A regional hospital service is equipping its laboratories with automated sample stores, ordered in yearly lots by tender. Each store needs a bench-top Cartesian handler that carries microplates between nests and picks single tubes from racks. Today staff do this by hand, which is slow and leads to mix-ups.

The handler stands beside the nests. Staff load them from the front and from the far side, so both stay open. It may be bolted to the bench. The drives and controller are supplied separately. The laboratory is dry and clean.

The hospitals' own technicians maintain the handlers. They must be able to exchange a motor with hand tools, and without timing it electrically to its axis.

A stop, or a loss of power or air, must not let the head fall or a held sample drop.

| Need | Target or limit |
|---|---|
| Yearly volume | 300 |
| Travel of each tool, across × along × height | at least 400 × 300 × 300 mm |
| Lowest height at which a plate is gripped | 120 mm above the bench, or less |
| Speed | at least 1,000 mm/s level, 500 mm/s vertical |
| Load the axes carry at the tools | 2.5 kg, to allow for later tools |
| Plates | ANSI/SLAS 1 and 3, up to 0.3 kg |
| Tubes | 2 ml cryovials, 12.5 mm in diameter |
| Repeatability at the tools | ±0.05 mm |
| Space swept, without supply cables | 1,200 wide × 850 deep × 950 mm high |
| Mass | at most 65 kg |
| Supply | 200 V, motors 800 W in all; air at 5 bar |
| Room temperature | up to 35 °C |

# The design

**What the nests and racks ask of the arm**

The far side must stay open, so everything hangs from one side. Staff reach in where up to 38 kg moves at 1.2 m/s, so the handler needs a guard whose front and far doors stop the axes when opened. The worst case is the arm run fully out with 2.5 kg at the tools. I plan for 5 m/s², which reaches 1 m/s in 100 mm. At that rate the axes take 1.2 / 5 = 0.24 s to stop, so the guard's doors must stand far enough off, or stay locked that long. Which of the two, the doors' size and the guard's frame are still to be worked out.

Estimated masses, to be weighed:

- base: 21 kg
- saddle, arm plate and Y axis: 19 kg
- Z column: 10 kg
- head: 5 kg

Fully out, the moving parts put about 160 N m on the X slider.

| Choice | Taken | Rejected, and why |
|---|---|---|
| Support | Cantilever arm | A gantry's second rail would stand beyond the 400 mm area and close the far side |
| Drive | Ball screws | A belt pulley of 60 mm a turn gives 1.27 × 2π / 0.06 = 133 N where X needs 190 N, so it wants a reducer, with its play |
| Two tools | Each on its own air slide | Fixed side by side, the idle tool would dip into neighbouring samples |
| Motor | Built on the screw's end | A coupled motor adds a coupling and its own bearings to every axis's length |

**An arm that hangs past its base**

X lies on a 12 mm base plate over three risers. A saddle on its slider carries the arm plate and the Y axis. Y lies on its side, so its 136 mm width stands upright against the load.

The middle of the Y slider runs out 317 mm beyond the arm plate. With a second moment of about 5 × 10⁶ mm⁴, the Y frame bends less than 0.01 mm there under 172 N. Twist and joints add more, which only a test will show.

The arm would tip the base with about 110 N m. The bench bolts' far row has a 135 mm lever to the base's edge, so it takes about 800 N. A single M8 of class 8.8 can bear about 21 kN. Until the bolts are tight, in building and at the hospital, a removable leg holds up the arm. It comes in the box: a 400 mm length of 40 × 10 mm aluminium bar that stands on the bench. Two M6 screws clamp it through slots to the back of the Y frame, in the spare holes 680 mm out from the base's middle. There it carries about 110 / (0.680 − 0.084) = 185 N.

**Three axes, one way of building them**

Thrust is torque × 2π × 0.85 / lead. At 3,600 rpm a 20 mm lead gives 1,200 mm/s and a 10 mm lead gives 600 mm/s.

| | X | Y | Z |
|---|---|---|---|
| Moved mass, estimate | 38 kg | 19 kg | 9 kg |
| Force needed | 190 N | 95 N | 133 N with weight |
| Motor | 400 W, 1.27 N m | 200 W, 0.64 N m | 200 W, 0.64 N m |
| Screw × lead | 20 × 20 | 15 × 20 | 15 × 10 |
| Rated thrust | 339 N | 171 N | 342 N |
| Screw rating | 11.1 kN | 5.1 kN | 6.9 kN |
| Guides | two rails 20 | two rails 15 | one rail 15 |

The margin covers friction and the screws' own inertia. The most loaded X guide block sees roughly 2 kN: 160 N m over 100 mm, shared by two blocks, plus weight, pitching and the yaw of a quick start. It is rated at 17.8 kN.

Matched angular contact pairs fix each screw at the motor end. The far bearing floats.

**Motors that come off without timing**

A steel sleeve on the screw's end carries the magnets and the resolver rotor, both clocked by flats. The tie screws clock the stator stack and a pin clocks the resolver's stator, so every motor has the same commutation angle.

An aluminium jacket round the stack leads its heat into the bearing block. I estimate the Z winding at 130 °C in a 40 °C room, against 155 °C for class F.

Z has a spring-applied 1 N m brake. Its 9 kg need 9 × 9.81 × 0.010 / 2π = 0.14 N m.

**Two tools that keep out of each other's way**

With the fingers down and the picker up, the picker's tips are 109 mm above the fingertips. The other way round, the fingertips are 36 mm above the picker's tips.

The finger pads open from 78 to 108 mm. That passes the plate's 85.5 mm flange and leaves about 2.4 mm of closing stroke a side on its 82.9 mm walls. At 45 N in all and a friction of 0.2, the two bare pads hold 9 N. A 0.3 kg plate weighs 3 N. But with only a plate aboard, Z moves 9 − 2.5 + 0.3 = 6.8 kg. If the 1 N m brake then grabs on the way down, the plate asks up to 0.3 / 6.8 × 2π / 0.010 = 28 N, less what slowing the screw and rotor takes. With the brake disc these have about 4 × 10⁻⁵ kg m², which acts like another 16 kg. The brake's 628 N, less the weight of 67 N, then slow 22.8 kg, and the plate asks 0.3 × (9.81 + 561 / 22.8) = 10 N, still more than bare pads hold. So the pads need rubber faces. At a friction of 0.5, which I assume, the two would hold 22 N. The rubber, its thickness and how it stays on are still to be worked out, without taking from the pads' opening. The shorted windings brake too, so the hold is then to be tested in such a stop.

Three silicone-tipped pins close from 14 to 10 mm on a 12.5 mm vial. At 8 N each and a friction of 0.2 they hold 4.8 N. A full vial, which I put at 5 g, asks about 0.005 × (9.81 + 561 / 22.8) = 0.2 N when the brake grabs.

Pilot check valves lock every cylinder when the air is dumped.

**What 300 a year makes sensible**

The X frames alone take 300 × 0.685 = 206 m of section a year, which suits an extrusion die. The saddle from solid would start as a block of about 13 kg, so it is cast.

| Pieces | Material | Process and what it asks |
|---|---|---|
| Frames, sliders, covers, duct, box hoods, stator jackets, Z motor housing | 6063-T6 | Extruded; constant section, then machined seats and holes |
| Risers, base plate, end blocks, resolver housings, arm and head plates, fingers | 6061-T6 | Cut from plate and milled; inside corners rounded |
| Arm's leg | 6061-T6 | Sawn from flat bar; slots milled |
| Saddle | A356 | Sand-cast with draft; seats milled |
| Rotor sleeves, bearing retainers | C45 | Turned |
| Brake plate | C45 | Milled, friction face ground |
| Chain brackets, box floor and ends | S235 | Laser-cut, bent where needed, zinc or paint |
| Head cover | 304 | Laser-cut, bent, brushed |
| Picker pins | 303 | Turned |
| End caps | ABS | Injection-moulded; draft, even walls |
| Head board | FR4 | Etched circuit board |

Rails, screws, bearings, motor kits, resolvers, brake, air slides, grippers, valves and chains are bought.

**Leads and air over three moving joints**

Chains of 88 × 35, 64 × 33 and 60 × 24 mm serve X, Y and Z. Each air slide has a small one. Junction boxes divide the run, so a lead can be changed in sections. In the boxes, the three motors' plugs are coded differently, and the 24 V plug is narrower.

**Building and servicing it**

Each axis is built on the bench: rails, slider, bearing block, screw, tail block, motor, cover. The nut floats in the slider and is tightened with the slider run home. X is bolted to its base upside down, then turned over. Saddle, arm, column, head and chains follow. The arm goes on with its leg, which comes off once the bench bolts are tight.

To change an X or Y motor, end caps, cover and bridge come off first. Then the plug and earth lead come off, four tie screws free the stators, and two set screws the rotor. On Z the head must be propped before the brake is released.

**Check against the brief**

The model that follows has no guard, shock absorbers, rubber pads or arm's leg yet; each of the four holds up its release. It shows the handler bolted down.

| Target | Verdict |
|---|---|
| 300 a year | Met by the processes chosen; not costed |
| Front and far side open | Missed so far: the arm leaves both open, but staff can't load safely until the guard and its doors are designed |
| Travel | Met: 450 × 350 × 350 mm for each tool; the shock absorbers may take at most 50 mm across and 50 mm along |
| Lowest grip | Met: about 100 mm |
| Speed | Met: 1,200 and 600 mm/s |
| 2.5 kg at the tools | Met for thrust and the X guides; Y and Z guides, air slides and stiffness to be tested |
| Plates | Met by the sums; frosted plates to be tested |
| Cryovials | Grip met: 14 to 10 mm on 12.5 mm; racks open: they need a pitch of 23 mm or more, and the buyer is still to be asked for theirs |
| ±0.05 mm | To be tested |
| Space swept | Met: 1,043 × 734 × 845 mm |
| Mass | Met by estimate: 55 kg, without the guard round it |
| Supply | Met: 400 + 200 + 200 W at 200 V; 5 bar |
| 35 °C room | To be tested |
| Motor exchange | Met with hex keys and two guide rods in the tie screws' holes, which keep the stack off the magnets; no timing needed, only homing |
| Nothing falls | Brake and a vial's hold met; a plate's hold in a stop missed so far, as the bare pads hold 9 N of the 10 N asked; how long the cylinders hold is to be tested |

Weak spots I accept, all but the buffers and the picker's span:

- The tools stand apart, so both reach only a common 320 × 284 mm.
- The open picker spans 32 mm, so tube racks need a pitch of 23 mm or more. If the hospitals' racks are closer, the picker needs slimmer jaws and tips.
- The column's foot stays about 200 mm above the bench, so taller nests need free space behind them.
- The buffers serve for homing and slow overruns. A full-speed crash on X carries ½ × 38 × 1.2² = 27 J, which they cannot absorb. X and Y need shock absorbers sized for full speed, with the turning screw and rotor counted in, and the motor's push, which may take some of the 50 mm of travel to spare and of the common reach. On Z a crash carries ½ × (9 + 16) × 0.6² = 4.5 J with screw and rotor; whether its buffers take that, with weight and the motor's push, must be worked out before release.
- The axes are not sealed.
- The X and Y covers come off endwise and need clear space beyond the axis.

design.py (build123d, millimetres) builds the pieces and their assembly, and ends with product, the parts list, where each made piece names the folder of its shop programs. Its other words: bodies: what moves as one, the first standing still; joins: how the copies of a body hold; joints: a tree, each at 0 in the pose drawn; stops: copies that meet at the end of a range; loops: pins that close a linkage; couples: gears, screws, belts and cables; cables: drawn only; order: each copy with the way it comes from, and how far; show: about six seconds of the product at work; stands: false if it is held, hung or bolted down; mounted: what a wall, door or bench holds; yearly: how many are made in a year; spec: the ratings, loads, sizes and flows of such a product; drives: what moves each axis; tools: tool points with their payload. Part 1 of 5:

FILE: design.py
"""Three-axis cantilever Cartesian robot with a microplate gripper and a tube picker."""
import math
from collections import defaultdict
from functools import cache
from types import SimpleNamespace as Sizes

from build123d import *


PX, NX, PY, NY, UP, DOWN = (1, 0, 0), (-1, 0, 0), (0, 1, 0), (0, -1, 0), (0, 0, 1), (0, 0, -1)
LOW = (Align.CENTER, Align.CENTER, Align.MIN)

# ---- Metric screws and fits
PITCH = {2.5: 0.45, 3: 0.5, 4: 0.7, 5: 0.8, 6: 1, 8: 1.25}
CLEAR = {2.5: 2.9, 3: 3.4, 4: 4.5, 5: 5.5, 6: 6.6, 8: 9}
COUNTERBORE = {3: 6.5, 4: 8, 5: 9.5, 6: 11, 8: 14.5}
CAP, BUTTON, SUNK, GRUB = "ISO4762", "ISO7380", "ISO10642", "ISO4026"
CAP_HEAD = {2.5: 4.5, 3: 5.5, 4: 7, 5: 8.5, 6: 10, 8: 13}
KEY = {2.5: 2, 3: 2.5, 4: 3, 5: 4, 6: 5, 8: 6}
SMALL_KEY = {3: 2, 4: 2.5, 5: 3}
DOWEL, DOWEL_L, DOWEL_TIGHT = 5, 12, 0.02  # ISO 2338 pins: pressed in one piece, H7 in the other
TOOL_DOWEL, TOOL_DOWEL_L, RESOLVER_PIN, RESOLVER_PIN_L = 3, 8, 2, 6
DOWELS = {DOWEL: ("Dowel pin", DOWEL_L), TOOL_DOWEL: ("Tool dowel", TOOL_DOWEL_L), RESOLVER_PIN: ("Resolver pin", RESOLVER_PIN_L)}
# The second pin of each pair is a diamond pin: its narrow lands stop the turn, and let the holes' distance be 0.1 out
DIAMOND_PINS, DIAMOND_PLAY, DIAMOND_FLANK = {DOWEL: ("Diamond pin", 1), TOOL_DOWEL: ("Tool diamond pin", 0.6)}, 0.04, 30  # name and width of the lands
TOOL_DOWEL_DEPTH = TOOL_DOWEL_L / 2 + 0.5
LEAD_IN = 0.5
GLUE_GAP = 0.04
DRAFT = 1.2

# ---- Base
BASE_W = 168
RISER_H, RISER_T, RISER_Y = 89, 25, (0, 320, 640)
WINDOW_W, WINDOW_H, WINDOW_X, WINDOW_Z, WINDOW_R = 44, 49, 51, 35.5, 6.5
RISER_SCREW_X, RISER_SINK = 14, 10
PLATE_T, PLATE_Y = 12, (-3, 706)
DECK_Z = RISER_H + PLATE_T

# ---- Servo motors, 60 square, built on the screw's end; z runs from the screw's shoulder toward the motor
MOTOR_W, TIE_CIRCLE = 60, 70
STATOR_D, STATOR_BORE, STATOR_SLOTS, PILOT_DEPTH = 58, 31, 12, 2
JACKET_W, JACKET_R, JACKET_CORE, EAR_ROOM = MOTOR_W + 1, 4, 57, 8.6  # the stack's jacket: corners, bore as extruded, channels for the ears
PILOT_RELIEF = 0.5  # the stack ends short of the floor of the bearing block's pilot, so that the jacket seats on the block
WINDING_D, WINDING_BORE, WINDING_L, WINDING_ROOM = 50, 33, 7, 52
ROTOR_D, ROTOR_BORE, ROTOR_POLES = 30, 20, 8
RESOLVER_D, RESOLVER_BORE, RESOLVER_L, RESOLVER_Z = 37, 24, 12, 15  # z behind the stack
RESOLVER_ROTOR_D, RESOLVER_ROTOR_BORE = 23, 16
HOUSING_FLANGE, HOUSING_L, HOUSING_BOSS, HOUSING_ROOM = 13, 30, 46, 9
SOCKET_Z, SOCKET_PITCH, SOCKET_FLANGE, SOCKET_HOLE, SOCKET_BUSH_BORE = 5.5, 22, 2, 7, 5.8
PLUG_EXIT, PLUG_RISE = (6, 11.5), 25  # the angled plug's lead leaves here, this many degrees above the housing's side
# Every motor has the same commutation angle: one flat clocks magnets and resolver rotor, the tie screws clock the stack, and a pin the resolver's stator.
SLEEVE_FLAT, EAR_D, EAR_HOLE, RESOLVER_PIN_Z = 0.5, 8, 4.2, 24
LIP, RETAINER_D, RETAINER_T, LOCK_NUT_L = 4, 50, 4, 8
BEARING_PROUD = 0.3  # the fixed pair stands out of its seat, so that the retainer clamps it at any width within tolerance
EARTH_SCREW, EARTH_WASHER_T, LUG_T, LUG_BARREL, LUG_NECK, LUG_SLEEVE_L = (19, 6.5), 0.5, 0.75, 3.3, 7, 10
COLLAR_D, COLLAR_L, SLEEVE_END, SET_SCREW_Z, FLAT_DEPTH = 24, 3, 28, (4.5, 10.5), 0.5
SPACER_L, BRAKE_PLATE_T, BRAKE_SPIGOT, BRAKE_SPIGOT_L, PILOT_PLAY = 20, 7, 44, 2, 0.03
BRAKE_D, BRAKE_L, BRAKE_CIRCLE, BRAKE_BORE, BRAKE_DISC, BRAKE_HUB = 56, 29, 48, 8, 5, 10
BUMPER_STUD = 6
NUT_FLANGE_T, NUT_SINK, TAIL_GAP = 10, 5.5, 2  # the nut's screws and nipple lie sunk in its flange
NUT_PLAY = 0.6  # the nut finds its own place in the slider before its screws are tightened
NIPPLE_THREAD, NIPPLE_H = 3.5, 4
PORT_DEPTH, NIPPLE_ROOM = 4.5, (8, 5)  # a guide block's M4 grease port; the holes that its nipple enters at the ends of Z's stroke


def motor(watts, torque, bearing, tail, shaft, stack, nut_d):
    """bearing and tail: (number, bore, outside, width, inner ring)."""
    seat = 2 * bearing[3]
    start = seat + LOCK_NUT_L + 1 + COLLAR_L
    return Sizes(watts=watts, torque=torque, bearing=bearing, tail=tail, shaft=shaft, stack=stack, nut_d=nut_d, seat=seat,
                 start=start, end=start + stack, face=start + PILOT_DEPTH, retainer_circle=bearing[2] + 10)


MOTOR_400 = motor(400, 1.27, (7002, 15, 32, 9, 20.4), (6002, 15, 32, 9, 20.4), 12, 40, 25)
MOTOR_200 = motor(200, 0.64, (7001, 12, 28, 8, 17.1), (6000, 10, 26, 8, 15.1), 10, 22, 20)
CIRCLIP_GROOVE = {10: 9.6, 15: 14.3}  # DIN 471

# ---- Profile rails with four-row blocks
RAIL_PITCH = 60
RAIL_20 = Sizes(w=20, h=17.5, waist=14.6, screw=5, screw_l=20, hole=6, head=9.5, sink=8.5, top=30, gap=4.6, block_w=44,
                block_l=77.5, steel_l=50.5, holes=(36, 32), deep=6, port=24, grip=7, block_screw_l=12, kn=17.8, kg_m=2.21, grams=300)
RAIL_15 = Sizes(w=15, h=15, waist=11, screw=4, screw_l=16, hole=4.5, head=7.5, sink=5.3, top=28, gap=4.3, block_w=34,
                block_l=61.4, steel_l=39.4, holes=(26, 26), deep=5, port=20, grip=6, block_screw_l=10, kn=11.4, kg_m=1.45, grams=180)

# ---- The three modules. In each, x runs from the frame's motor end, y across, z up from its underside.
COVER_T, FOOT_T, BRIDGE_T, END_SCREW = 2.5, 14, 14, 8
LEDGE_H, TAIL_SCREW_END, STEM_Y = 3, 6, 29.5
HEEL_Y, HEEL_RISE = 38, 1.5  # the feet of Y's blocks are relieved out to here, so that their inside radius clears the edge of the rail seat
# Two buffers end each stroke. They give 8.7 on X, 8 on Y, and on Z 4.8 at the top and 7.8 at the foot, before anything hard meets; peak thrust takes 4 at most
X_BUMPER, LONG_BUMPER, SHORT_BUMPER = Sizes(d=14, l=22), Sizes(d=12, l=18), Sizes(d=12, l=8)
X = Sizes(name="X", fixed="base", moving="arm", length=685, stroke=350, home=225, now=288, height=100, crown=98, motor=MOTOR_400,
          rail=RAIL_20, rail_y=(-50, 50), rail_x=(139, 661), rail_first=15, seat=32, floor=8, block_pitch=79, block_shift=0, neck=38, boss=25,
          screw=20, lead=20, axis=(0, 42), nut=Sizes(d=39, l=47, flange=62, flats=46, circle=50, grams=380), screw_kn=11.1, screw_grams=1400, slider_l=130,
          bumper_at=((-30, 70.5), (30, 70.5)), bumpers=(X_BUMPER, X_BUMPER), cover_screw_y=24, tie_l=60, tool=(52, 78), tool_screw=6,
          thrust=340, speed=1200)
Y = Sizes(name="Y", fixed="arm", moving="column", length=745, stroke=450, home=180, now=603, height=83, crown=80, motor=MOTOR_200,
          rail=RAIL_15, rail_y=(-42, 42), rail_x=(104, 704), rail_first=30, seat=24, floor=7, block_pitch=66, block_shift=0, neck=31, boss=21,
          screw=15, lead=20, axis=(0, 39), nut=Sizes(d=32, l=46, flange=55, flats=33, circle=43, grams=230), screw_kn=5.1, screw_grams=940, slider_l=140,
          bumper_at=((-24.5, 60), (24.5, 60)), bumpers=(SHORT_BUMPER, LONG_BUMPER), cover_screw_y=23.5, tie_l=40, tool=(62, 58), tool_screw=6,
          thrust=170, speed=1200)
Z = Sizes(name="Z", fixed="column", moving="head", length=518, stroke=350, home=81, now=346, height=71, crown=66, motor=MOTOR_200,
          rail=RAIL_15, rail_y=(25,), rail_x=(18.5, 503.5), rail_first=30, seat=8, floor=8, block_pitch=62, block_shift=3.5, boss=6,
          screw=15, lead=10, axis=(-14, 36), nut=Sizes(d=28, l=43, flange=51, flats=31, circle=39, grams=170), screw_kn=6.9, screw_grams=750, slider_l=110,
          bumper_at=((14, 46), (32, 46)), bumpers=(SHORT_BUMPER, LONG_BUMPER), cover_screw_y=18.5, tie_l=70, tool=(35, 52), tool_screw=5,
          thrust=340, speed=600)
for m in (X, Y, Z):
    m.block_face = m.home - m.slider_l / 2 - m.bumpers[0].l
    m.tail_face = m.home + m.stroke + m.slider_l / 2 + m.bumpers[1].l
    m.shoulder = m.block_face - LIP
    m.block_l = m.motor.face + LIP
    m.under = m.crown - COVER_T
    m.block_top = 70 if m is Y else m.under
    m.block_seat = m.seat + m.rail.top
    m.datum = m.rail_y[-1] + m.rail.w / 2  # the frame's shoulder: rail, bearing block and tail block all lie against it
    m.ledge = m.rail_y[-1] - m.rail.block_w / 2  # the slider's edge that lies against that rail's guide blocks
    m.plug_turn = -90 if m is Z else 0
    m.stub = 2.5 if m is Z else 3.5  # the screw's end beyond its tail bearing; Z's keeps clear of the foot cap

# Sections as (y, z) or (y, z, corner radius); those of X and Y are the right half.
X.frame = [(0, 0), (84, 0, 3), (84, 30.3), (82.2, 30.3), (82.2, 28.5), (77.8, 28.5), (77.8, 37.5), (82.2, 37.5), (82.2, 35.7), (84, 35.7),
           (84, 50.3), (82.2, 50.3), (82.2, 48.5), (77.8, 48.5), (77.8, 57.5), (82.2, 57.5), (82.2, 55.7), (84, 55.7), (84, 70, 2), (78, 70, 1),
           (75, 64), (75, 34, 1), (60, 34), (60, X.seat), (37, X.seat), (33, 26), (33, X.floor, 2), (0, X.floor)]
X.voids = [(37, 43, 6, 26), (57, 74, 6, 26)]
X.cover = [(0, 98), (32, 98), (32.5, 97.3), (33, 98), (37.5, 98), (38, 97.2), (39, 97.7), (69, 87, 3), (69, 80), (66.5, 80), (66.5, 85.2, 1),
           (38, X.under), (0, X.under)]
X.slider = [(0, 15), (20, 15, 2), (25, 20, 2), (25, 62), (73.5, 62), (73.5, 64.5), (76.5, 72), (84.5, 72, 1), (84.5, X.height), (71.5, X.height),
            (71.5, 78), (0, 78)]
Y.frame = [(0, 2), (37, 2), (38, 0), (62, 0), (63, 1.5), (68, 1.5, 2), (68, 11.5), (66.2, 11.5), (66.2, 10), (62, 10), (62, 18), (66.2, 18), (66.2, 16.5),
           (68, 16.5), (68, 33), (67.2, 34), (68, 35), (68, 42), (67.2, 43), (68, 44), (68, 54, 3), (60.5, 54, 1), (60.5, 26, 1), (49.5, 26), (49.5, Y.seat),
           (34, Y.seat), (31.5, 21.5), (31.5, Y.floor, 1), (0, Y.floor)]
Y.voids = [(34, 38.5, 7, 20), (46.3, 59, 9, 21)]
Y.cover = [(0, 80), (38, 80, 3), (60, 68, 2), (60, 64), (57.5, 64), (57.5, 66.5), (37.4, Y.under), (0, Y.under)]
Y.slider = [(0, 14), (17, 14, 2), (21, 18, 2), (21, 52), (58.5, 52), (58.5, 55.5), (68, 55.5, 1), (68, Y.height), (50, Y.height), (50, 75.2), (61.5, 69, 1),
            (61.5, 62.5, 1), (38, 62.5), (33.5, 68), (0, 68)]
Z.frame = [(-51, 0, 2), (-12.8, 0), (-12, 0.8), (-11.2, 0), (11.2, 0), (12, 0.8), (12.8, 0), (51, 0, 2), (51, 14), (49.5, 15), (49.5, 19), (51, 20), (51, 44, 1.5),
           (46.5, 44, 1), (46.5, 10, 1), (32.5, 10), (32.5, Z.seat), (17, Z.seat), (16, 7), (15, 7), (14, Z.floor),
           (-46.5, Z.floor, 1), (-46.5, 44, 1), (-51, 44, 1.5), (-51, 20), (-49.5, 19), (-49.5, 15), (-51, 14)]
Z.cover = [(0, 66), (32, 66, 3), (45.5, 58, 2), (45.5, 54.5), (43, 54.5), (43, 56.6), (31.3, Z.under), (0, Z.under)]
Z.slider = [(-30, 12, 2), (2, 12, 2), (6, 16, 2), (6, 36), (44.5, 36), (44.5, 45.5), (57, 45.5, 1), (57, Z.height), (47, Z.height), (47, 53), (5, 53), (1, 59),
            (-29, 59), (-33, 53), (-47, 53), (-47, Z.height), (-57, Z.height), (-57, 45.5, 1), (-40, 45.5), (-34, 41), (-34, 16, 2)]
Z_BLOCK_W, Z_BLOCK_SCREWS, Z_BLOCK_SINK = 89.6, (-39, 8, 22), 5
Z_BLOCK = [(-44.8, Z.floor, 2), (Z.datum, Z.floor, 0.5), (Z.datum, 16, 8.5), (44.8, 23, 2), (44.8, 52, 2), (29, Z.under, 2), (-29, Z.under, 2), (-44.8, 52, 2)]
X_FIXING_X, X_DOWEL_X = (23, 223, 423, 623), (163, 523)
Y_FIXING_X, Y_FIXING_Y, Y_DOWEL_X, Y_LOCATOR_X = (93, 193, 293, 393, 493, 593, 680, 734), 50, (193, 293), 550
Z_FIXING, Z_DOWEL_X = (45, 40), 30
SLOT_Z, SLOT_LIP = (33, 53), 1.8  # T-slots 5 in the X frame's sides
TOOL_DOWEL_X = {"X": 25, "Y": 33, "Z": 15}
Z_HOUSING_L, Z_HOUSING_W, Z_HOUSING_H, Z_HOUSING_WALL, Z_RIB_Z, Z_RIB_Y = 104, 106, 70, 2, 20, 49
Z_GROMMET, Z_CLIP, Z_SPARE_HOLES = (-74, 29), (30, 0), ((20, 4), (20, 36))

# ---- End caps
CAP_WALL, CAP_CLEAR = 2.5, 0.8  # a cap's underside carries the gate, and clears the face that its module is bolted to by more than the gate's vestige
CAP_FILLET, CAP_CORNER, CAP_FLOOR = 1.5, 2, CAP_CLEAR + 2.2  # inside a cap: radius under the face, radius between walls, top of the lower wall
X_CAP = [(0, CAP_CLEAR), (84, CAP_CLEAR, 5), (84, 72, 3), (69.5, 72, 1), (69.5, 87.3, 3), (38, 98.5, 6), (0, 98.5)]
X_CAP_PANEL = [(0, 23), (68, 23, 6), (68, 86.2, 3), (37.7, 97, 6), (0, 97)]
X_CAP_L, X_CAP_RIM, X_CAP_RIBS, X_CAP_SCREW = 15, 10, (39, 48, 57, 66, 75), (16, 18)
Y_CAP = [(0, CAP_CLEAR), (68, CAP_CLEAR, 4), (68, 55, 3), (60.5, 62, 2), (60.5, 68.3, 2), (38, 80.4, 4), (0, 80.4)]
Y_ROOT_CAP_L, Y_TIP_CAP_L, Y_CAP_RIBS = 20, 8, (22, 33, 44, 55)
TAB_W, TAB_L, TAB_T = 58, 17, 3
Z_CAP_L, Z_FOOT_CAP_T, Z_FOOT_SCREWS = 17, 3.5, ((-37, 30), (30, 40))
KNOCK_OUT_W, X_KNOCK_OUT_X, X_CAP_BEAD_X, Y_CAP_FLUTE_X, Z_CAP_PANELS = 11, 12.5, 36, 23, ((-44, -14), (-4, 44))
X_CAP_NOTCH = (21, 36)

# ---- Where the modules lie
X_START = 9
ARM_Z, ARM_BACK, ARM_H = 336, 311, 136
ARM_PLATE_T, ARM_PLATE_X, ARM_SPARE_X = 20, (-85, 313), -35
Z_BRACKET_T, Z_BRACKET_L, Z_BRACKET_H = 20, 142, 132
Z_TOP = 724
COLUMN_X, COLUMN_BACK = Y.now, ARM_BACK - Y.height - Z_BRACKET_T
X.at = Plane((0, X_START, DECK_Z), PY, UP).location
Y.at = Plane((0, ARM_BACK, ARM_Z), PX, NY).location
Z.at = Plane((COLUMN_X, COLUMN_BACK, Z_TOP), DOWN, NY).location

# ---- Saddle, about the middle of the X slider's top
SADDLE_Y, SADDLE_Z = X_START + X.now, DECK_Z + X.height
SADDLE_H = 57
SADDLE = [(0, 49), (60, 49, 5), (60, 23, 6), (70, 2), (70, -4), (88, -4), (88, SADDLE_H, 3), (0, SADDLE_H)]
UPRIGHT_FRONT, UPRIGHT_T, UPRIGHT_W, UPRIGHT_TOP = ARM_BACK + ARM_PLATE_T - SADDLE_Y, 12, 170, 200
SADDLE_LEDGE = (67, UPRIGHT_FRONT + UPRIGHT_T)
UPRIGHT_RIB_W, UPRIGHT_SCREW_X, UPRIGHT_DOWEL, SADDLE_GRIP, CAST_STOCK = 98, 62, (74, -58), 48, 2

# ---- Junction boxes, duct and brackets
SHEET_T, END_PLATE_T, BEND_R, BOX_WALL, BOX_RIB = 3, 1.5, 3, 2, 8
X_BOX = Sizes(x=-149, y=(46, 210), z=111, w=114, h=78, grommets=((-26, 40), (26, 40), (-26, 138), (26, 138)))
X_BOX_HOLES, X_BOX_HOLE_Z, GLAND_X, GLAND_Z = (-25, 21), 56, (-36, -12, 12, 36), 21
X_FLOOR_END, X_FLOOR_FLANGE, X_FLOOR_SCREWS = 300, 146, (70, 170, 270)
GLAND_HOLE, GLAND_WALL_W, GLAND_WALL_H = 16.2, 95, 33  # the floor's front is turned up and carries the glands, so that the hood lifts off alone
X_LIP_Y, X_LIP_H, X_LIP_SCREWS, X_LIP_SCREW_Z = (150, 200), 16, (160, 190), 7
DUCT_X, DUCT_Y, DUCT_H, DUCT_FLOOR, DUCT_HOLES, DUCT_SCREWS = (-63, 213), (260, 350), 45, 4, (-8, 75, 157), (-30, 40, 140)
DUCT_Z, DUCT_WALL, DUCT_LIP = ARM_Z + ARM_H / 2, 3, 12
BOX_W, BOX_H, BOX_Y = 84, 76, 310
Y_BOX_X, Y_BOX_GROMMETS, Z_BOX_X, BOX_SCREW_END, BOX_SCREW_Z = (61, 209), ((16, 50), (6, 100)), (470, 584), 10, 4
Z_BOX_Z, Z_BOX_BASE_T, Z_BOX_HOLE, Z_BOX_SCREWS = 529, 12, (493, 296), ((524, 278), (524, 343), (560, 343))
Z_BOX_HOLE_D = 32
Z_SHELF_X, Z_STAY_SCREWS = (516, Z_BOX_X[1]), ((566, 500), (612, 500))
Z_STAY = [(452, 508, 3), (516, 508), (530, 486), (642, 486, 3), (642, 518, 3), (512, 518), (512, 536, 3), (452, 536, 3)]
SHELF_X, SHELF_Y, SHELF_Z, SHELF_LEG, SHELF_SCREWS, SHELF_SPACER = -207, (180, 275), 239, (300, 352, 180), ((315, 189), (340, 189)), 10
SHELF_T, SHELF_NECK = 4, (193, 227)  # the neck passes over the X box, and the leg stays 25 behind it
CABLE_BAR_Y, CABLE_BAR_L, CABLE_BAR_W, CABLE_BAR_T, CABLE_BAR_PITCH, CABLE_BAR_GAP = 195, 92, 10, 2, 82, 7
X_EARTH, Y_EARTH, Z_EARTH = (X_BOX.x, 72, X_BOX.z), (166, 337, DUCT_Z + DUCT_FLOOR), (487, 335, Z_BOX_Z + Z_BOX_BASE_T)
BOND_WASHER_T = 0.4
GROMMET_HOLE, GROMMET_D, GROMMET_LIP, BOX_GROMMET_Z = 30, 37, 2.2, 55.5
SMALL_GROMMET_HOLE, SMALL_GROMMET_AT = 14, (-14, 62)
Z_LEAD_D, HEAD_LEAD_D, GLAND_NUT_T = 8, 5, 2.8
CLIP_W, CLIP_BAND, CLIP_T, CLIP_TAIL = 10, 1.2, 2.6, 8  # nylon P-clips: both legs together, and from the cable to the screw
CONNECTOR_L, CONNECTOR_H, CONNECTOR_EAR = 34, 14, 22
CONNECTOR_SPACER = 6  # in the Z box the sockets stand level with the cables on the Y chain's comb, and the plugs pull away from it
# No plug fits another circuit's socket: each motor's has its key in another place, and the 24 V user cable's has a narrower shell
CODES = {"X": Sizes(connector="Connector", plug="Robot cable plug", w=14, shell=32, key=-1), "Y": Sizes(connector="Connector B", plug="Robot cable plug B", w=14, shell=32, key=0),
         "Z": Sizes(connector="Connector C", plug="Robot cable plug C", w=14, shell=32, key=1), "user": Sizes(connector="User connector", plug="User cable plug", w=11, shell=24, key=0)}
X_BOX_CODES, Y_BOX_CODES, Z_BOX_CODES = ("user", "Z", "Y", "X"), ("Y", "user"), ("Z", "user")

# ---- Head
HEAD_T = 8
HEAD_BACK = COLUMN_BACK - Z.height
HEAD_FRONT = HEAD_BACK - HEAD_T
HEAD_X, HEAD_Z = (565, 803), (387, 553)
HEAD_SOCKET, SOCKET_T, SOCKET_SCREW_Z, PLUG_L = (538, 452), 20, 13, 65
LEAD_NOTCH = [(x, HEAD_SOCKET[1] + i * 4.5, r) for x, i, r in ((531, 1, 1), (542.5, 1, 4), (542.5, -1, 4), (531, -1, 1))]  # the head's lead is laid in with both plugs on
HEAD_OUTLINE = [(531, 341, 2), (542, 330, 2), (657, 330, 2), (668, 341, 2), (668, HEAD_Z[0], 5.5), (HEAD_X[1], HEAD_Z[0], 2), (HEAD_X[1], HEAD_Z[1], 2),
                (531, HEAD_Z[1], 2), (531, 505, 5.5), (452, 505, 2), (452, 475, 2), (531, 475, 5.5), *LEAD_NOTCH]
HEAD_WINDOW = (727, 418, 38, 26)
HEAD_TUBE_HOLE = (671, 412)
HOOD_T, HOOD_R, HOOD_GAP, STANDOFF_L, HOOD_SCREWS = 1.2, 1.5, 0.6, 30, ((687, 542), (687, 414))
HOOD_HOLE, HOOD_HOLE_X, HOOD_HOLE_PITCH = 2.2, 602, 13
HOOD_BREAK = 0.25
HOOD_ROWS = ((524, range(15)), (498, (0, 1, 2, 3, 4, 5, 6, 7, 10, 14)))
SLIDE_T, SLIDE_L, END_PLATE_H, TOOL_Y = 24, 110, 7, HEAD_FRONT - 12
PICKER = Sizes(name="Picker", x=604, z=375, w=64, pitch=23.5, guide=8, rod=6, bore=12, stroke=75, out=81, side=1, ports=(18, 34), force=42,
               screws=((-19, -4), (19, 4)), dowels=((-26, 6), (26, -6)))
GRIPPER = Sizes(name="Gripper", x=734, z=390, w=74, pitch=27.5, guide=10, rod=8, bore=16, stroke=70, out=74, side=-1, ports=(14, 32), force=75,
                screws=((-10, -6), (10, 6)), dowels=((-30, 6), (30, -6)))
for s in (PICKER, GRIPPER):
    s.face = s.z - s.out - END_PLATE_H
PICKER_PLATE, GRIPPER_PLATE = (-40, 35, -20, 11, 9), (-43, 43, -27, 26, 10)  # x and y about the piston rod, thickness
CHUCK_D, CHUCK_L, CHUCK_SCREWS, CHUCK_TRAVEL, JAW_ANGLES = 22, 37, ((0, -7), (0, 7)), 2, (30, 150, 270)
JAW_DROP, PIN_R, PIN_D, PIN_L, TIP_D, TIP_L = 7, 11.5, 5, 16, 9, 14  # the tips close from 14 to 10, on a 2 ml cryovial of 12.5; they span 32, so racks have a pitch of 23 or more
CHUCK_BORE, CHUCK_ROD, WEDGE_D, WEDGE_Z, WEDGE_PIN, WEDGE_PIN_D, PISTON_Z = 10, 4, 14, (4.8, 9.3), (5.7, 7.6), 1.6, (17, 21)
GRIP_PINION, GRIP_DOWELS, FINGER_DOWELS = 11.9, ((-24, -8), (24, 8)), (-19.5, 19.5)
GRIP_L, GRIP_W, GRIP_H, GRIP_SCREWS = 60, 52, 38, ((-20, 0), (20, 0))
JAW_T, JAW_H, JAW_GAP, JAW_OPEN, JAW_RODS = 12, 54, 4, 11, ((-17, -10, 8), (9, -27, 6))
FINGER = [(23, 8, 2), (-25, 8, 2), (-25, -11, 4), (-33, -16, 4), (-79, -16, 4), (-79, -68, 1), (-53, -68, 1), (-53, -63, 1), (-63, -63, 3.5), (-63, -28, 4), (-22, -28, 4), (-5, -11, 4), (23, -11, 2)]
FINGER_T, BLADE_T, BLADE_Z, FINGER_SCREWS, FINGER_DROP = 11, 5, (-63, -11), (-12, 12), 48
PAD_PROUD, PAD_MIDDLE = 3, (-66, -65.5)  # the pads stand inside the jaws' faces, so that their gap runs from 78 to 108
MANIFOLD_X, MANIFOLD_Z, MANIFOLD_W, MANIFOLD_T, MANIFOLD_L, VALVE_PITCH = 669.5, 458, 54, 14, 56, 10.5
PORT_ROWS, CHECK_L, THROTTLE_Z, DUMP_STATION = (-10.5, -3.5), 22, (-6, -16), 4
BOARD_X, BOARD_Z, BOARD_L, BOARD_W, BOARD_T, BOARD_HOLES, BOARD_STANDOFF = 748, 529, 100, 40, 1.6, (90, 32), 10
HEAD_CLIP = (578, 514)
BOARD_PLUGS = [(-34 + 8.5 * k, -14) for k in range(9)]  # four valves, four switches, the dump valve
POST_X, POST_Z, POST_L, POST_SCREW_X, POST_SCREW_Z = (526, 546), (384, 420), 31, 539, (390, 414)
STRAP_T, STRAP_W, STRAP_Z, STRAP_SCREWS = 4, 40, (310, 438, 460), ((-14, 451), (14, 451))


# ---- Cable chains. From the fixed end's pin, u runs toward the loop and v across it to the moving end's run.
def chain(name, fixed, moving, joint, link, count, pin, u, v, span, end, feet):
    """feet: the side, -1 outside the loop and 1 inside, on which the fixed and the moving end are screwed down."""
    return Sizes(name=name, fixed=fixed, moving=moving, joint=joint, link=link, count=count, at=Plane(pin, u, v).location, span=span, end=end, feet=feet)


LINK_X = Sizes(name="X chain", pitch=46, h=35, w=88, t=3, bar=14, pin=10, bend=46, foot=(22, 44), holes=30, screw=4, grams=52)
LINK_Y = Sizes(name="Y chain", pitch=46, h=33, w=64, t=3, bar=20, pin=10, bend=46, foot=(22, 44), holes=20, screw=4, grams=44)
LINK_Z = Sizes(name="Z chain", pitch=30, h=24, w=60, t=2, bar=7, pin=7, bend=48, foot=(15, 34), holes=19, screw=4, grams=14)
LINK_TOOL = Sizes(name="Tool chain", pitch=18, h=11, w=18, t=1.2, bar=6, pin=3.5, bend=60, foot=(8, 22), holes=3, screw=2.5, grams=1.3)
FOOT_RISE, LINK_PLAY = 0.5, 0.15
COMB_BAR, COMB_TOOTH, COMB_PITCH, COMB_Z = 3, 6, 8, (4, 7)  # for the cable ties
X_CHAIN = chain("X", "base", "arm", "X", LINK_X, 12, (-154, 262, X_BOX.z + LINK_X.h / 2 + FOOT_RISE), PY, UP, SHELF_Z - X_BOX.z, 22, (-1, 1))
Y_CHAIN = chain("Y", "arm", "column", "Y", LINK_Y, 14, (231, 305, DUCT_Z + DUCT_FLOOR + LINK_Y.h / 2 + FOOT_RISE), PX, UP, Z_BOX_Z + Z_BOX_BASE_T - DUCT_Z - DUCT_FLOOR, 375, (-1, 1))
Z_CHAIN = chain("Z", "column", "head", "Z", LINK_Z, 12, (482, COLUMN_BACK - LINK_Z.h / 2 - FOOT_RISE, 546), UP, NY, COLUMN_BACK - HEAD_FRONT, -35, (-1, 1))
PICKER_CHAIN = chain("Picker", "head", "picker", "picker slide", LINK_TOOL, 16, (POST_X[0] - 6, 107, 417), UP, PX, 38, -119.5, (1, -1))
GRIPPER_CHAIN = chain("Gripper", "head", "gripper", "gripper slide", LINK_TOOL, 8, (730, 187, 335), UP, NY, 38, -16, (-1, -1))
CHAINS = (X_CHAIN, Y_CHAIN, Z_CHAIN, PICKER_CHAIN, GRIPPER_CHAIN)


# ======== Sketch and hole helpers
HOLES = []  # every hole as it is drawn; the programs drill from this list


def outline(points):
    """A flat face through (x, y) or (x, y, corner radius)."""
    corners = [Vector(*p[:2]) for p in points]
    edges, marks = [], []
    for k, (here, p) in enumerate(zip(corners, points)):
        back, on = (corners[k - 1] - here).normalized(), (corners[(k + 1) % len(corners)] - here).normalized()
        half = math.radians(back.get_angle(on)) / 2
        r = p[2] if len(p) > 2 else 0
        marks.append((here + back * r / math.tan(half), here + (back + on).normalized() * r * (1 / math.sin(half) - 1), here + on * r / math.tan(half)) if r else (here,))
    for mark, following in zip(marks, marks[1:] + marks[:1]):
        if len(mark) == 3:
            edges.append(Edge.make_three_point_arc(*mark))
        if (following[0] - mark[-1]).length > 1e-6:
            edges.append(Edge.make_line(mark[-1], following[0]))
    face = Face(Wire(edges))
    return face if face.normal_at().Z > 0 else -face


def both_sides(half):
    """A symmetric outline from its right half, which starts and ends on the middle line."""
    return half[1:-1] + [(-p[0], *p[1:]) for p in half[-2:0:-1]]


def oblong(x0, x1, y0, y1, r=0):
    return outline([(x0, y0, r), (x1, y0, r), (x1, y1, r), (x0, y1, r)])


def turned(points):
    """A solid of revolution about z from (radius, z)."""
    return Solid.revolve(Plane.XZ * outline(points), 360, Axis.Z)


def ring(outside, bore, z0, z1):
    return turned([(bore / 2, z0), (outside / 2, z0), (outside / 2, z1), (bore / 2, z1)])


def brick(x0, x1, y0, y1, z0, z1):
    return Solid.make_box(x1 - x0, y1 - y0, z1 - z0, Plane((x0, y0, z0)))


def circle_of(d, angles, z=0):
    return [(d / 2 * math.cos(math.radians(a)), d / 2 * math.sin(math.radians(a)), z) for a in angles]


def facing(point, way):
    """A place at a point of a face whose -z goes into the face along way."""
    return Plane(point, z_dir=-Vector(way)).location


def cut_holes(points, way, steps, **sizes):
    """steps: (diameter, depth) down the hole's wall."""
    HOLES.append(Sizes(points=[tuple(p) for p in points], way=way, **sizes))
    cutter = turned([(0, -steps[0][1]), *[(d / 2, -depth) for d, depth in steps], *([(0, -steps[-1][1])] if steps[-1][0] else [])])
    add([facing(p, way) * cutter for p in points], mode=Mode.SUBTRACT)


def drill_point(d, depth):
    return [(d, depth), (0, depth + 0.3 * d)]


def drilled(points, way, d, depth):
    cut_holes(points, way, [(d, 0), (d, depth)], kind="drill", d=d, depth=depth, through=True)


def clearance(points, way, size, depth):
    drilled(points, way, CLEAR[size], depth)


def counterbored(points, way, size, sink, depth):
    d, head = CLEAR[size], COUNTERBORE[size]
    cut_holes(points, way, [(head, 0), (head, sink), (d, sink), (d, depth)], kind="drill", d=d, depth=depth, through=True, head=head, sink=sink)


def countersunk(points, way, size, depth):
    d, head = CLEAR[size], 2.24 * size  # ISO 10642
    cut_holes(points, way, [(head, 0), (d, (head - d) / 2), (d, depth)], kind="drill", d=d, depth=depth, through=True, cone=head)


def tapped(points, way, size, depth, through=False):
    core = round((size - PITCH[size]) * 20) / 20
    end = [] if through else [(core, depth), *drill_point(core, depth + 3 * PITCH[size])]
    cut_holes(points, way, [(size, 0), (size, depth), *end], kind="tap", d=size, core=core, depth=depth, through=through)


def reamed(points, way, d, depth, through=False):
    core = round(d) - 0.2
    end = [] if through else [(core, depth), *drill_point(core, depth + 1)]
    cut_holes(points, way, [(d + 0.6, 0), (d, 0.3), (d, depth), *end], kind="ream", d=d, core=core, depth=depth, through=through)


def bored(point, way, steps, fits=(), through=True, entered=None):
    """A stepped bore of (diameter, depth); the diameters in fits are H7, and those that are entered from this side have a lead-in."""
    wall, top, entered = [], 0, entered or fits
    for d, depth in steps:
        wall += [(d + 2 * LEAD_IN, top), (d, top + LEAD_IN), (d, depth)] if d in entered else [(d, top), (d, depth)]
        top = depth
    cut_holes([point], way, wall, kind="bore", steps_down=steps, fits=fits, entered=entered, through=through)


# ======== Standard parts
@cache
def make_screw(kind, d, length):
    r, tip = d / 2, 0.12 * d
    head = {CAP: [(CAP_HEAD[d] / 2, 0), (CAP_HEAD[d] / 2, 0.9 * d), (CAP_HEAD[d] / 2 - 0.1 * d, d), (0, d)],
            BUTTON: [(0.95 * d, 0), (0.95 * d, 0.09 * d), (0.8 * d, 0.33 * d), (0.42 * d, 0.55 * d), (0, 0.55 * d)],
            SUNK: [(1.12 * d, 0), (0, 0)], GRUB: [(0, 0)]}[kind]
    key = KEY[d] if kind == CAP else d / 2 if kind == GRUB else SMALL_KEY[d]
    with BuildPart() as screw:
        add(turned([(0, -length), (r - tip, -length), (r, tip - length), (r, -0.62 * d if kind == SUNK else 0), *head]))
        with BuildSketch(Plane.XY.offset(head[-1][1])):
            RegularPolygon(key / 2, 6, major_radius=False)
        extrude(amount=-0.45 * d, mode=Mode.SUBTRACT)
    return screw.part


def make_nut():
    """ISO 10511 M4."""
    with BuildPart() as nut:
        with BuildSketch():
            RegularPolygon(3.5, 6, major_radius=False)
        extrude(amount=3.2)
        add(turned([(0, 3.2), (3.3, 3.2), (3.3, 4.5), (2.8, 5), (0, 5)]))
        Hole(2)
    return nut.part


def make_stud():
    """Self-clinching, M4 x 12; its head lies flush in the sheet."""
    with BuildPart() as stud:
        add(turned([(0, 0), (2, 0), (2, 11.5), (1.5, 12), (0, 12)]))
    return stud.part


def make_lug():
    """Crimp ring terminal M4; the wire leaves along x."""
    with BuildPart() as lug:
        with BuildSketch():
            Circle(4)
            Rectangle(LUG_NECK - 0.2, 2.8, align=(Align.MIN, Align.CENTER))
            Circle(2.15, mode=Mode.SUBTRACT)
        extrude(amount=LUG_T)
        add(facing((LUG_NECK - 0.8, 0, LUG_BARREL / 2), NX) * ring(LUG_BARREL, LUG_BARREL - 2 * LUG_T, 0, 4.8))
    return lug.part


def make_lug_sleeve():
    with BuildPart() as sleeve:
        add(facing((LUG_NECK, 0, LUG_BARREL / 2), NX) * ring(4.3, LUG_BARREL + 0.06, 0, LUG_SLEEVE_L))
    return sleeve.part


def make_dowel(d):
    r, tip, length = d / 2, d / 10, DOWELS[d][1]
    with BuildPart() as pin:
        add(turned([(0, 0), (r - tip, 0), (r, tip), (r, length - tip), (r - tip, length), (0, length)]))
    return pin.part


def make_diamond_pin(d):
    """A round shank below, the relieved head above; x points along the line between the pair's pins."""
    r, head, tip, length = d / 2, (d - DIAMOND_PLAY) / 2, d / 10, DOWELS[d][1]
    land = DIAMOND_PINS[d][1] / 2
    waist = land + r * math.tan(math.radians(DIAMOND_FLANK))
    with BuildPart() as pin:
        with BuildSketch(Plane.XY.offset(length / 2)):
            Polygon((land, -r), (waist, 0), (land, r), (-land, r), (-waist, 0), (-land, -r))
        extrude(amount=length / 2)
        add(turned([(0, 0), (head, 0), (head, length - tip), (head - tip, length), (0, length)]), mode=Mode.INTERSECT)
        add(turned([(0, 0), (r - tip, 0), (r, tip), (r, length / 2), (0, length / 2)]))
    return pin.part


def make_nipple():
    """Funnel-type grease nipple, M4."""
    with BuildPart() as nipple:
        with BuildSketch():
            RegularPolygon(2.5, 6, major_radius=False)
        extrude(amount=NIPPLE_H)
        add(ring(4, 0, -NIPPLE_THREAD, 0))
        add(turned([(0, -NIPPLE_THREAD), (0.6, -NIPPLE_THREAD), (0.6, NIPPLE_H - 1), (2, NIPPLE_H), (0, NIPPLE_H)]), mode=Mode.SUBTRACT)
    return nipple.part


def make_tube(outside, bore, length):
    with BuildPart() as tube:
        add(ring(outside, bore, 0, length))
    return tube.part


def make_inner_ring(bearing):
    _, bore, _, width, shoulder = bearing
    return make_tube(shoulder, bore, width)


def make_outer_ring(bearing):
    _, _, outside, width, shoulder = bearing
    r, race = outside / 2, outside / 2 - 2.5
    with BuildPart() as outer:  # with its balls and shields
        add(turned([(race, 0), (r - 0.3, 0), (r, 0.3), (r, width - 0.3), (r - 0.3, width), (race, width), (race, width - 0.4),
                    (shoulder / 2 + 0.05, width - 0.4), (shoulder / 2 + 0.05, 0.4), (race, 0.4)]))
    return outer.part


def make_circlip(shaft):
    r = CIRCLIP_GROOVE[shaft] / 2
    with BuildPart() as clip:
        with BuildSketch():
            Circle(r + 1.8)
            with Locations((-2.7, -r - 1.4), (2.7, -r - 1.4)):
                Circle(1.6)
                Circle(0.75, mode=Mode.SUBTRACT)
            Circle(r, mode=Mode.SUBTRACT)
            Rectangle(2.4, 3 * r, align=(Align.CENTER, Align.MAX), mode=Mode.SUBTRACT)
        extrude(amount=1)
    return clip.part


def make_standoff(d, length, flats):
    with BuildPart() as standoff:
        with BuildSketch():
            RegularPolygon(flats / 2, 6, major_radius=False)
        extrude(amount=length)
        add([ring(d, 0, 0, min(10, length / 2)), ring(d, 0, length - min(10, length / 2), length)], mode=Mode.SUBTRACT)
    return standoff.part


def make_slot_nut():
    with BuildPart() as nut:
        add([brick(-5.75, 5.75, -4, 4, -3.7, 0), brick(-5.75, 5.75, -2.4, 2.4, 0, 0.8)])
        Cylinder(2.5, 10, mode=Mode.SUBTRACT)
    return nut.part


def make_grommet(panel, bore):
    """Membrane grommet, pierced to bore for its cable."""
    r, lip, hole = GROMMET_D / 2, GROMMET_LIP, GROMMET_HOLE / 2
    with BuildPart() as grommet:
        add(turned([(hole, 0), (r, 0), (r, lip, 1.5), (12, lip, 0.8), (11, 0.8), (8, 0.8), (7, 1.6), (bore / 2, 1.6), (bore / 2, 0), (12, -0.6),
                    (12, -panel - lip), (hole + 1.5, -panel - lip, 1), (hole + 1.5, -panel), (hole, -panel)]))
    return grommet.part


def make_small_grommet():
    hole, rim = SMALL_GROMMET_HOLE / 2, SMALL_GROMMET_HOLE / 2 + 2
    with BuildPart() as grommet:
        add(turned([(Z_LEAD_D / 2, 2), (rim, 2, 1), (rim, 0), (hole, 0), (hole, -END_PLATE_T), (rim, -END_PLATE_T), (rim, -END_PLATE_T - 2, 1), (Z_LEAD_D / 2, -END_PLATE_T - 2)]))
    return grommet.part


def make_floor_grommet():
    hole, t = Z_BOX_HOLE_D / 2, Z_BOX_BASE_T
    with BuildPart() as grommet:
        add(turned([(hole - 1.5, 1.5, 1), (hole + 2.5, 1.5, 1), (hole + 2.5, 0), (hole, 0), (hole, -t), (hole + 0.7, -t), (hole - 0.5, -t - 1.5), (hole - 1.5, -t - 1.5)]))
    return grommet.part


def make_gland():
    with BuildPart() as gland:
        add(turned([(5, -8), (8, -8), (8, 0), (7.6, 0), (7.6, 7), (9.5, 7), (9.5, 22, 4), (5, 22)]))
        with BuildSketch():
            RegularPolygon(9.5, 6, major_radius=False)
            Circle(5, mode=Mode.SUBTRACT)
        extrude(amount=4.5)
    return gland.part


def make_gland_nut():
    with BuildPart() as nut:
        with BuildSketch():
            RegularPolygon(9.5, 6, major_radius=False)
            Circle(8, mode=Mode.SUBTRACT)
        extrude(amount=GLAND_NUT_T)
    return nut.part


def make_p_clip(d):
    """The cable runs along y; the screw is on the +x side."""
    r, bend, screw = (d + CLIP_BAND) / 2, 1 + CLIP_BAND / 2, d / 2 + CLIP_TAIL
    centre, upper, end = d / 2 + CLIP_BAND, CLIP_T - CLIP_BAND / 2, screw + 5
    fall = math.asin((centre - upper - bend) / (r + bend))
    x, angle = (r + bend) * math.cos(fall), math.degrees(fall)
    with BuildPart() as clip:
        with BuildLine(Plane.XZ) as path:
            Line((end, CLIP_BAND / 2), (0, CLIP_BAND / 2))
            CenterArc((0, centre), r, -90, -270 - angle)
            CenterArc((x, upper + bend), bend, 180 - angle, 90 + angle)
            Line((x, upper), (end, upper))
        with BuildSketch(Plane((end, 0, CLIP_BAND / 2), PY, NX)):
            Rectangle(CLIP_W, CLIP_BAND)
        sweep(path=path.line)
        with Locations((screw, 0)):
            Cylinder(2.2, 10, mode=Mode.SUBTRACT)
        fillet(clip.edges().filter_by(Axis.Z).group_by(Axis.X)[-1], 0.4 * CLIP_W)
    return clip.part


def make_edge_trim():
    with BuildPart() as trim:
        extrude(oblong(-1.5, 5, -DUCT_WALL / 2 - 1, DUCT_WALL / 2 + 1, 0.8), DUCT_H - DUCT_FLOOR - 2)
        add(brick(0, 6, 0.04 - DUCT_WALL / 2, DUCT_WALL / 2 - 0.04, 0, DUCT_H), mode=Mode.SUBTRACT)
    return trim.part

def make_connector(code):
    """A keyed plug latched in its socket, on a foot with two ears; the cables run along x."""
    w, key = code.w / 2, 9 + 4 * code.key
    with BuildPart() as pair:
        extrude(oblong(-CONNECTOR_EAR - 4, CONNECTOR_EAR + 4, -4, 4, 2), 2)
        add([brick(-CONNECTOR_L / 2, 3, -w, w, 0, CONNECTOR_H + 3), brick(3, CONNECTOR_L / 2, 1 - w, w - 1, 2, CONNECTOR_H + 2), brick(-5, 10, -2, 2, CONNECTOR_H, CONNECTOR_H + 5)])
        add(brick(3, 12, w - 1, w - 0.2, key - 1, key + 1))
        with Locations((-CONNECTOR_EAR, 0), (CONNECTOR_EAR, 0)):
            Cylinder(CLEAR[3] / 2, 4, mode=Mode.SUBTRACT)
    return pair.part


def make_robot_plug(code):
    w, key = code.shell / 2, 9 * code.key
    with BuildPart() as plug:
        extrude(outline([(0, -8), (14, -8), (26, -w - 6, 3), (48, -w - 6), (48, w + 6), (26, w + 6, 3), (14, 8), (0, 8)]), 8, both=True)
        add([brick(48, 55, -w, w, -4.5, 4.5), brick(48, 55, key - 1, key + 1, 4.5, 6)])
        add(brick(49, 55, 1 - w, w - 1, -3.5, 3.5), mode=Mode.SUBTRACT)
    return plug.part


def make_union(bore):
    """In-line push fitting or connector, along z."""
    with BuildPart() as union:
        r = bore / 2
        add(turned([(r, -19), (r + 2, -19), (r + 2, -17), (r + 1, -17), (r + 1, -15), (r + 3.5, -15, 1), (r + 3.5, 15, 1), (r + 1, 15), (r + 1, 17),
                    (r + 2, 17), (r + 2, 19), (r, 19)]))
    return union.part


def make_head_socket():
    """Its foot lies on y = 0; the plug's coupling nut points to -x."""
    with BuildPart() as socket:
        extrude(Plane.XZ * oblong(-9, 7, -SOCKET_SCREW_Z - 4, SOCKET_SCREW_Z + 4, 2), SOCKET_T, PY)
        add(facing((0, SOCKET_T / 2, 0), PX) * turned([(0, 8), (9, 8), (9, 18), (11, 18, 1), (11, 40, 1), (0, 40)]))
        add([facing((0, 0, z), NY) * ring(CLEAR[3], 0, 0, SOCKET_T) for z in (-SOCKET_SCREW_Z, SOCKET_SCREW_Z)], mode=Mode.SUBTRACT)
    return socket.part


def make_head_plug():
    with BuildPart() as plug:
        add(facing((0, SOCKET_T / 2, 0), PX) * turned([(0, 40), (9.5, 40), (9.5, PLUG_L + 10, 6), (0, PLUG_L + 10)]))
        add(facing((-PLUG_L, SOCKET_T / 2, 0), UP) * ring(16, 0, 0, 18))
    return plug.part


def make_elbow():
    """Miniature push-in elbow, M5, for 4 mm tube that comes from +x."""
    with BuildPart() as elbow:
        add([ring(5, 0, -3.5, 0), ring(8, 0, 0, 12), facing((0, 0, 8), NX) * ring(7.6, 0, 0, 14)])
        add([ring(2.5, 0, -3.5, 8), facing((0, 0, 8), NX) * ring(4, 0, 0, 14)], mode=Mode.SUBTRACT)
    return elbow.part


# ======== Cable chains
def cheeks(link, x0, x1, outer):
    """Both side plates from the pin at x0 to x1: outer ones have the eyes, inner ones the pins."""
    y = link.w / 2 - link.t if outer else link.w / 2 - 2 * link.t - LINK_PLAY
    with BuildPart() as plates:
        with BuildSketch(Plane.XZ.offset(y)):
            with Locations((x0, 0)):
                Circle(link.h / 2)
            with Locations(((x0 + x1) / 2, 0)):
                Rectangle(abs(x1 - x0), link.h)
            if outer:
                with Locations((x0, 0)):
                    Circle(link.pin / 2 + 0.1, mode=Mode.SUBTRACT)
        extrude(amount=link.t)
        if not outer:
            add(facing((x0, -y, 0), PY) * ring(link.pin, 0, 0, 2 * link.t + LINK_PLAY))
        mirror(about=Plane.XZ)
    return plates.part


def make_link(link):
    reach, side, bar = link.pitch - link.h / 2 - 0.4, link.w / 2 - link.t / 2, link.t * 0.8
    with BuildPart() as part:
        add([cheeks(link, 0, reach, True), cheeks(link, link.pitch, link.pitch - reach, False)])
        add(brick((link.pitch - link.bar) / 2, (link.pitch + link.bar) / 2, -link.w / 2 + 2 * link.t, link.w / 2 - 2 * link.t, -link.h / 2, bar - link.h / 2))
        add(brick((link.pitch - link.bar) / 2, (link.pitch + link.bar) / 2, -link.w / 2 + 2 * link.t, link.w / 2 - 2 * link.t, link.h / 2 - bar, link.h / 2))
        for way in (-1, 1):
            add(brick(link.pitch - reach, reach, way * (side - link.t) - link.t / 2 - LINK_PLAY, way * (side - link.t) + link.t / 2 + LINK_PLAY, -link.h / 2, link.h / 2))
    return part.part


def make_chain_end(c, moving):
    """End bracket: the fixed one has the first link's pins, the moving one the last link's eyes."""
    link, foot, way = c.link, c.feet[moving], 1 if moving else -1
    half = link.w / 2 if moving else link.w / 2 - link.t - LINK_PLAY
    x0, x1 = sorted(way * x for x in link.foot)
    z0, z1 = sorted(foot * z for z in (link.h / 2 + FOOT_RISE, link.h / 2 + FOOT_RISE - 2))
    with BuildPart() as bracket:
        add(cheeks(link, 0, way * link.foot[1], moving))
        add(brick(x0, x1, -half, half, z0, z1))
        with Locations(*[((x0 + x1) / 2, y, (z0 + z1) / 2) for y in (-link.holes, link.holes)]):
            Cylinder(CLEAR[link.screw] / 2, 2, mode=Mode.SUBTRACT)
        if link is not LINK_TOOL:
            start, levels, teeth = link.foot[1] - 1, sorted(foot * z for z in COMB_Z), int(2 * half // COMB_PITCH)
            add(brick(*sorted((way * start, way * (start + COMB_BAR))), -half, half, *levels))
            for y in (COMB_PITCH * (k - (teeth - 1) / 2) for k in range(teeth)):
                add(brick(*sorted((way * start, way * (start + COMB_BAR + COMB_TOOTH))), y - 2, y + 2, *levels))
    return bracket.part


def chain_pins(c, moved=0):
    """The pins (u, v) of a chain whose moving end has moved so far, and each link's angle."""
    r, pitch = c.span / 2, c.link.pitch

    def pins(centre):
        def track(s):
            turn = min(max((s - centre) / r, 0), math.pi)
            return min(s, centre) + r * math.sin(turn) - max(s - centre - math.pi * r, 0), r - r * math.cos(turn)

        s, found = 0, [track(0)]
        for _ in range(c.count):
            for _ in range(7):
                s += pitch - math.dist(track(s), found[-1])
            found.append(track(s))
        return found

    centre = (c.count * pitch - math.pi * r + c.end + moved) / 2
    for _ in range(5):
        found = pins(centre)
        centre += (c.end + moved - found[-1][0]) / 2
    return found, [math.degrees(math.atan2(abs(b[1] - a[1]), b[0] - a[0])) for a, b in zip(found, found[1:])]


def chain_bends(c, moved=0):
    angles = chain_pins(c, moved)[1] + [180]
    return [b - a for a, b in zip(angles, angles[1:])]


def chain_end(c, moving):
    return c.at * (Pos(c.end, 0, c.span) * Rot(0, 180, 0) if moving else Pos())


def chain_screws(c, moving, rise=0):
    """Where an end bracket's two screws enter what carries it, rise above that face."""
    link, foot = c.link, c.feet[moving]
    x = sum(link.foot) / 2 * (1 if moving else -1)
    return [spot(chain_end(c, moving), (x, y, foot * (link.h / 2 + FOOT_RISE - rise))) for y in (-link.holes, link.holes)]


def spot(place, point):
    return tuple(round(v, 4) for v in (place * Pos(point)).position)


def heading(place, way):
    return tuple(round(b - a, 4) for a, b in zip(spot(place, (0, 0, 0)), spot(place, way)))


# ======== The modules: hole patterns
def rail_holes(m):
    return [m.rail_x[0] + m.rail_first + RAIL_PITCH * k for k in range(int((m.rail_x[1] - m.rail_x[0] - m.rail_first - 6) // RAIL_PITCH) + 1)]


def block_middles(m):
    """On the slider, about its middle."""
    return [(m.block_shift + i * m.block_pitch / 2, y) for i in (-1, 1) for y in m.rail_y]


def block_holes(m):
    dx, dy = m.rail.holes
    return [(x + j * dx / 2, y + k * dy / 2) for x, y in block_middles(m) for j in (-1, 1) for k in (-1, 1)]


def grease_port(rail):
    """In a guide block's outer end cap, above the rail; with the cover off, a grease gun reaches it along the rail."""
    return rail.block_l / 2, 0, rail.port


def nut_holes(m, x):
    return [(x, m.axis[0] + y, m.axis[1] + z) for y, z, _ in circle_of(m.nut.circle, (60, 120, 240, 300))]


def tool_holes(m, z):
    return [(i * m.tool[0], j * m.tool[1], z) for i in (-1, 1) for j in (-1, 1)]


def tool_dowels(m, z):
    return [(i * TOOL_DOWEL_X[m.name], -m.tool[1] if m is X else i * m.tool[1], z) for i in (-1, 1)]


def foot_holes(m, part, z):
    """The screws that hold the bearing block, the tail block or the bridge in the frame."""
    start = m.block_face - m.block_l
    if m is Z:
        return [({"block": m.block_face / 2, "tail": (m.tail_face + m.length) / 2}[part], y, z) for y in Z_BLOCK_SCREWS]
    along = {"block": (start + 9, m.block_face - 9), "tail": (m.tail_face + TAIL_SCREW_END, m.length - TAIL_SCREW_END), "bridge": (BRIDGE_T / 2,)}[part]
    return [(x, y, z) for x in along for y in m.rail_y]


def cover_holes(m, part, z):
    x = {"bridge": END_SCREW, "block": END_SCREW if m is Z else m.block_face - m.block_l / 2, "tail": m.length - END_SCREW}[part]
    return [(x, y, z) for y in (-m.cover_screw_y, m.cover_screw_y)]


def cover_seats(m):
    return {"X": ("bridge", "block", "tail"), "Y": ("bridge", "tail"), "Z": ("block", "tail")}[m.name]


def about_axis(m, x, points):
    return [(x, m.axis[0] + y, m.axis[1] + z) for y, z, _ in points]


def z_fixings(z):
    return [(Z_TOP - ARM_Z + i * Z_FIXING[0], j * Z_FIXING[1], z) for i in (-1, 1) for j in (-1, 1)]


def z_dowels(z):
    return [(Z_TOP - ARM_Z + i * Z_DOWEL_X, 0, z) for i in (-1, 1)]


TIES, RETAINER_ANGLES, BRAKE_ANGLES = (45, 135, 225, 315), (0, 90, 180, 270), (90, 210, 330)


# ======== The modules: frames, covers, sliders
def frame_section(m):
    if m is Z:
        return outline(m.frame)
    voids = [oblong(*sorted((way * y0, way * y1)), z0, z1, 1.5).outer_wire() for y0, y1, z0, z1 in m.voids for way in (-1, 1)]
    return Face(outline(both_sides(m.frame)).outer_wire(), voids)


def twin_rail_frame(m):
    with BuildPart() as frame:
        extrude(Plane.YZ * frame_section(m), m.length, PX)
        tapped([(x, y, m.seat) for x in rail_holes(m) for y in m.rail_y], DOWN, m.rail.screw, m.rail.screw_l - m.rail.h + m.rail.sink + 1.5)
        tapped([p for part in ("bridge", "block", "tail") for p in foot_holes(m, part, m.seat)], DOWN, 5, 12.5)
        if m is X:
            tapped([(x, y, 0) for x in X_FIXING_X for y in m.rail_y], UP, 8, 15)
            reamed([(x, 0, 0) for x in X_DOWEL_X], UP, DOWEL, m.floor, through=True)
        else:
            tapped([(x, y, 0) for x in Y_FIXING_X for y in (-Y_FIXING_Y, Y_FIXING_Y)], UP, 6, 9, through=True)
            reamed([(x, 0, 2) for x in Y_DOWEL_X], UP, DOWEL, m.floor - 2, through=True)
            reamed([(Y_LOCATOR_X, 0, 2)], UP, 10, m.floor - 2, through=True)
    return frame.part


def make_x_frame():
    return twin_rail_frame(X)


def make_y_frame():
    return twin_rail_frame(Y)


def make_z_frame():
    with BuildPart() as frame:
        extrude(Plane.YZ * frame_section(Z), Z.length, PX)
        tapped([(x, Z.rail_y[0], Z.seat) for x in rail_holes(Z)], DOWN, 4, Z.seat, through=True)
        counterbored(foot_holes(Z, "block", 0) + foot_holes(Z, "tail", 0), UP, 5, Z_BLOCK_SINK, Z.floor)
        tapped(z_fixings(0), UP, 5, Z.floor + 2, through=True)
        tapped([(*p, 0) for p in Z_SPARE_HOLES], UP, 4, Z.floor + 2, through=True)
        reamed(z_dowels(0), UP, DOWEL, Z.floor, through=True)
        tapped([(*Z_CLIP, 0)] + [(Z_TOP - z, x - COLUMN_X, 0) for x, z in Z_STAY_SCREWS], UP, 4, Z.floor, through=True)
    return frame.part


def cover(m):
    with BuildPart() as lid:
        extrude(Plane.YZ * outline(both_sides(m.cover)), m.length, PX)
        holes = [p for part in cover_seats(m) for p in cover_holes(m, part, m.crown)]
        if m is X:
            countersunk(holes, DOWN, 3, COVER_T)
        else:
            clearance(holes, DOWN, 4, COVER_T)
    return lid.part


def make_x_cover():
    return cover(X)


def make_y_cover():
    return cover(Y)


def make_z_cover():
    return cover(Z)


def slider_section(m):
    way_through = Wire.make_circle(m.nut.d / 2 - 1.5, Plane((*m.axis, 0)))
    points, low = m.slider if m is Z else both_sides(m.slider), m.block_seat - LEDGE_H
    k = points.index((m.boss, m.block_seat))
    ledge = [(m.boss, low - m.ledge + m.boss), (m.ledge, low), (m.ledge, m.block_seat)]
    return Face(outline(points[:k] + ledge + points[k + 1:]).outer_wire(), [way_through])


def slider(m):
    under, bore = m.block_seat, m.nut.d + NUT_PLAY
    with BuildPart() as part:
        extrude(Plane.YZ * slider_section(m), m.slider_l / 2, PX, both=True)
        bored((m.slider_l / 2, *m.axis), NX, [(bore, m.nut.l - NUT_FLANGE_T + 1)], fits=(bore,), through=False)
        tapped(nut_holes(m, m.slider_l / 2), NX, 5, 13)
        for y in sorted({y for _, y in block_holes(m)}):
            top = {"X": 78, "Y": m.height if abs(y) > 42 else 68, "Z": 53}[m.name]
            counterbored([(x, v, top) for x, v in block_holes(m) if v == y], DOWN, m.rail.screw, top - under - m.rail.grip, top - under)
        tapped(tool_holes(m, m.height), DOWN, m.tool_screw, {"X": 14, "Y": 14.5, "Z": 11}[m.name], through=m is Y)
        reamed(tool_dowels(m, m.height), DOWN, DOWEL - DOWEL_TIGHT, DOWEL_L / 2 + 0.5)
        if m is X:
            tapped([(y - SADDLE_Y, 84.5, z - DECK_Z) for y, z in SHELF_SCREWS], NY, 5, 13, through=True)
    return part.part


def make_x_slider():
    return slider(X)


def make_y_slider():
    return slider(Y)


def make_z_slider():
    return slider(Z)


# ======== The modules: blocks
def block_section(m, top):
    """The T that stands on both rail seats, one toe against the datum shoulder and the other clear; in Z it stands on the floor."""
    if m is Z:
        return outline(Z_BLOCK)
    heel = [(STEM_Y, m.seat + HEEL_RISE, 5.5), (HEEL_Y, m.seat)] if m is Y else [(STEM_Y, m.seat, 5.5)]
    right, left = ([(STEM_Y, m.floor + 1, 2), *heel, (toe, m.seat, 0.5), (toe, m.seat + FOOT_T, 1), (m.neck, m.seat + FOOT_T, 5.5), (m.neck, top, 2)]
                   for toe in (m.datum, m.datum - 0.3))
    return outline(right + [(-y, *rest) for y, *rest in reversed(left)])
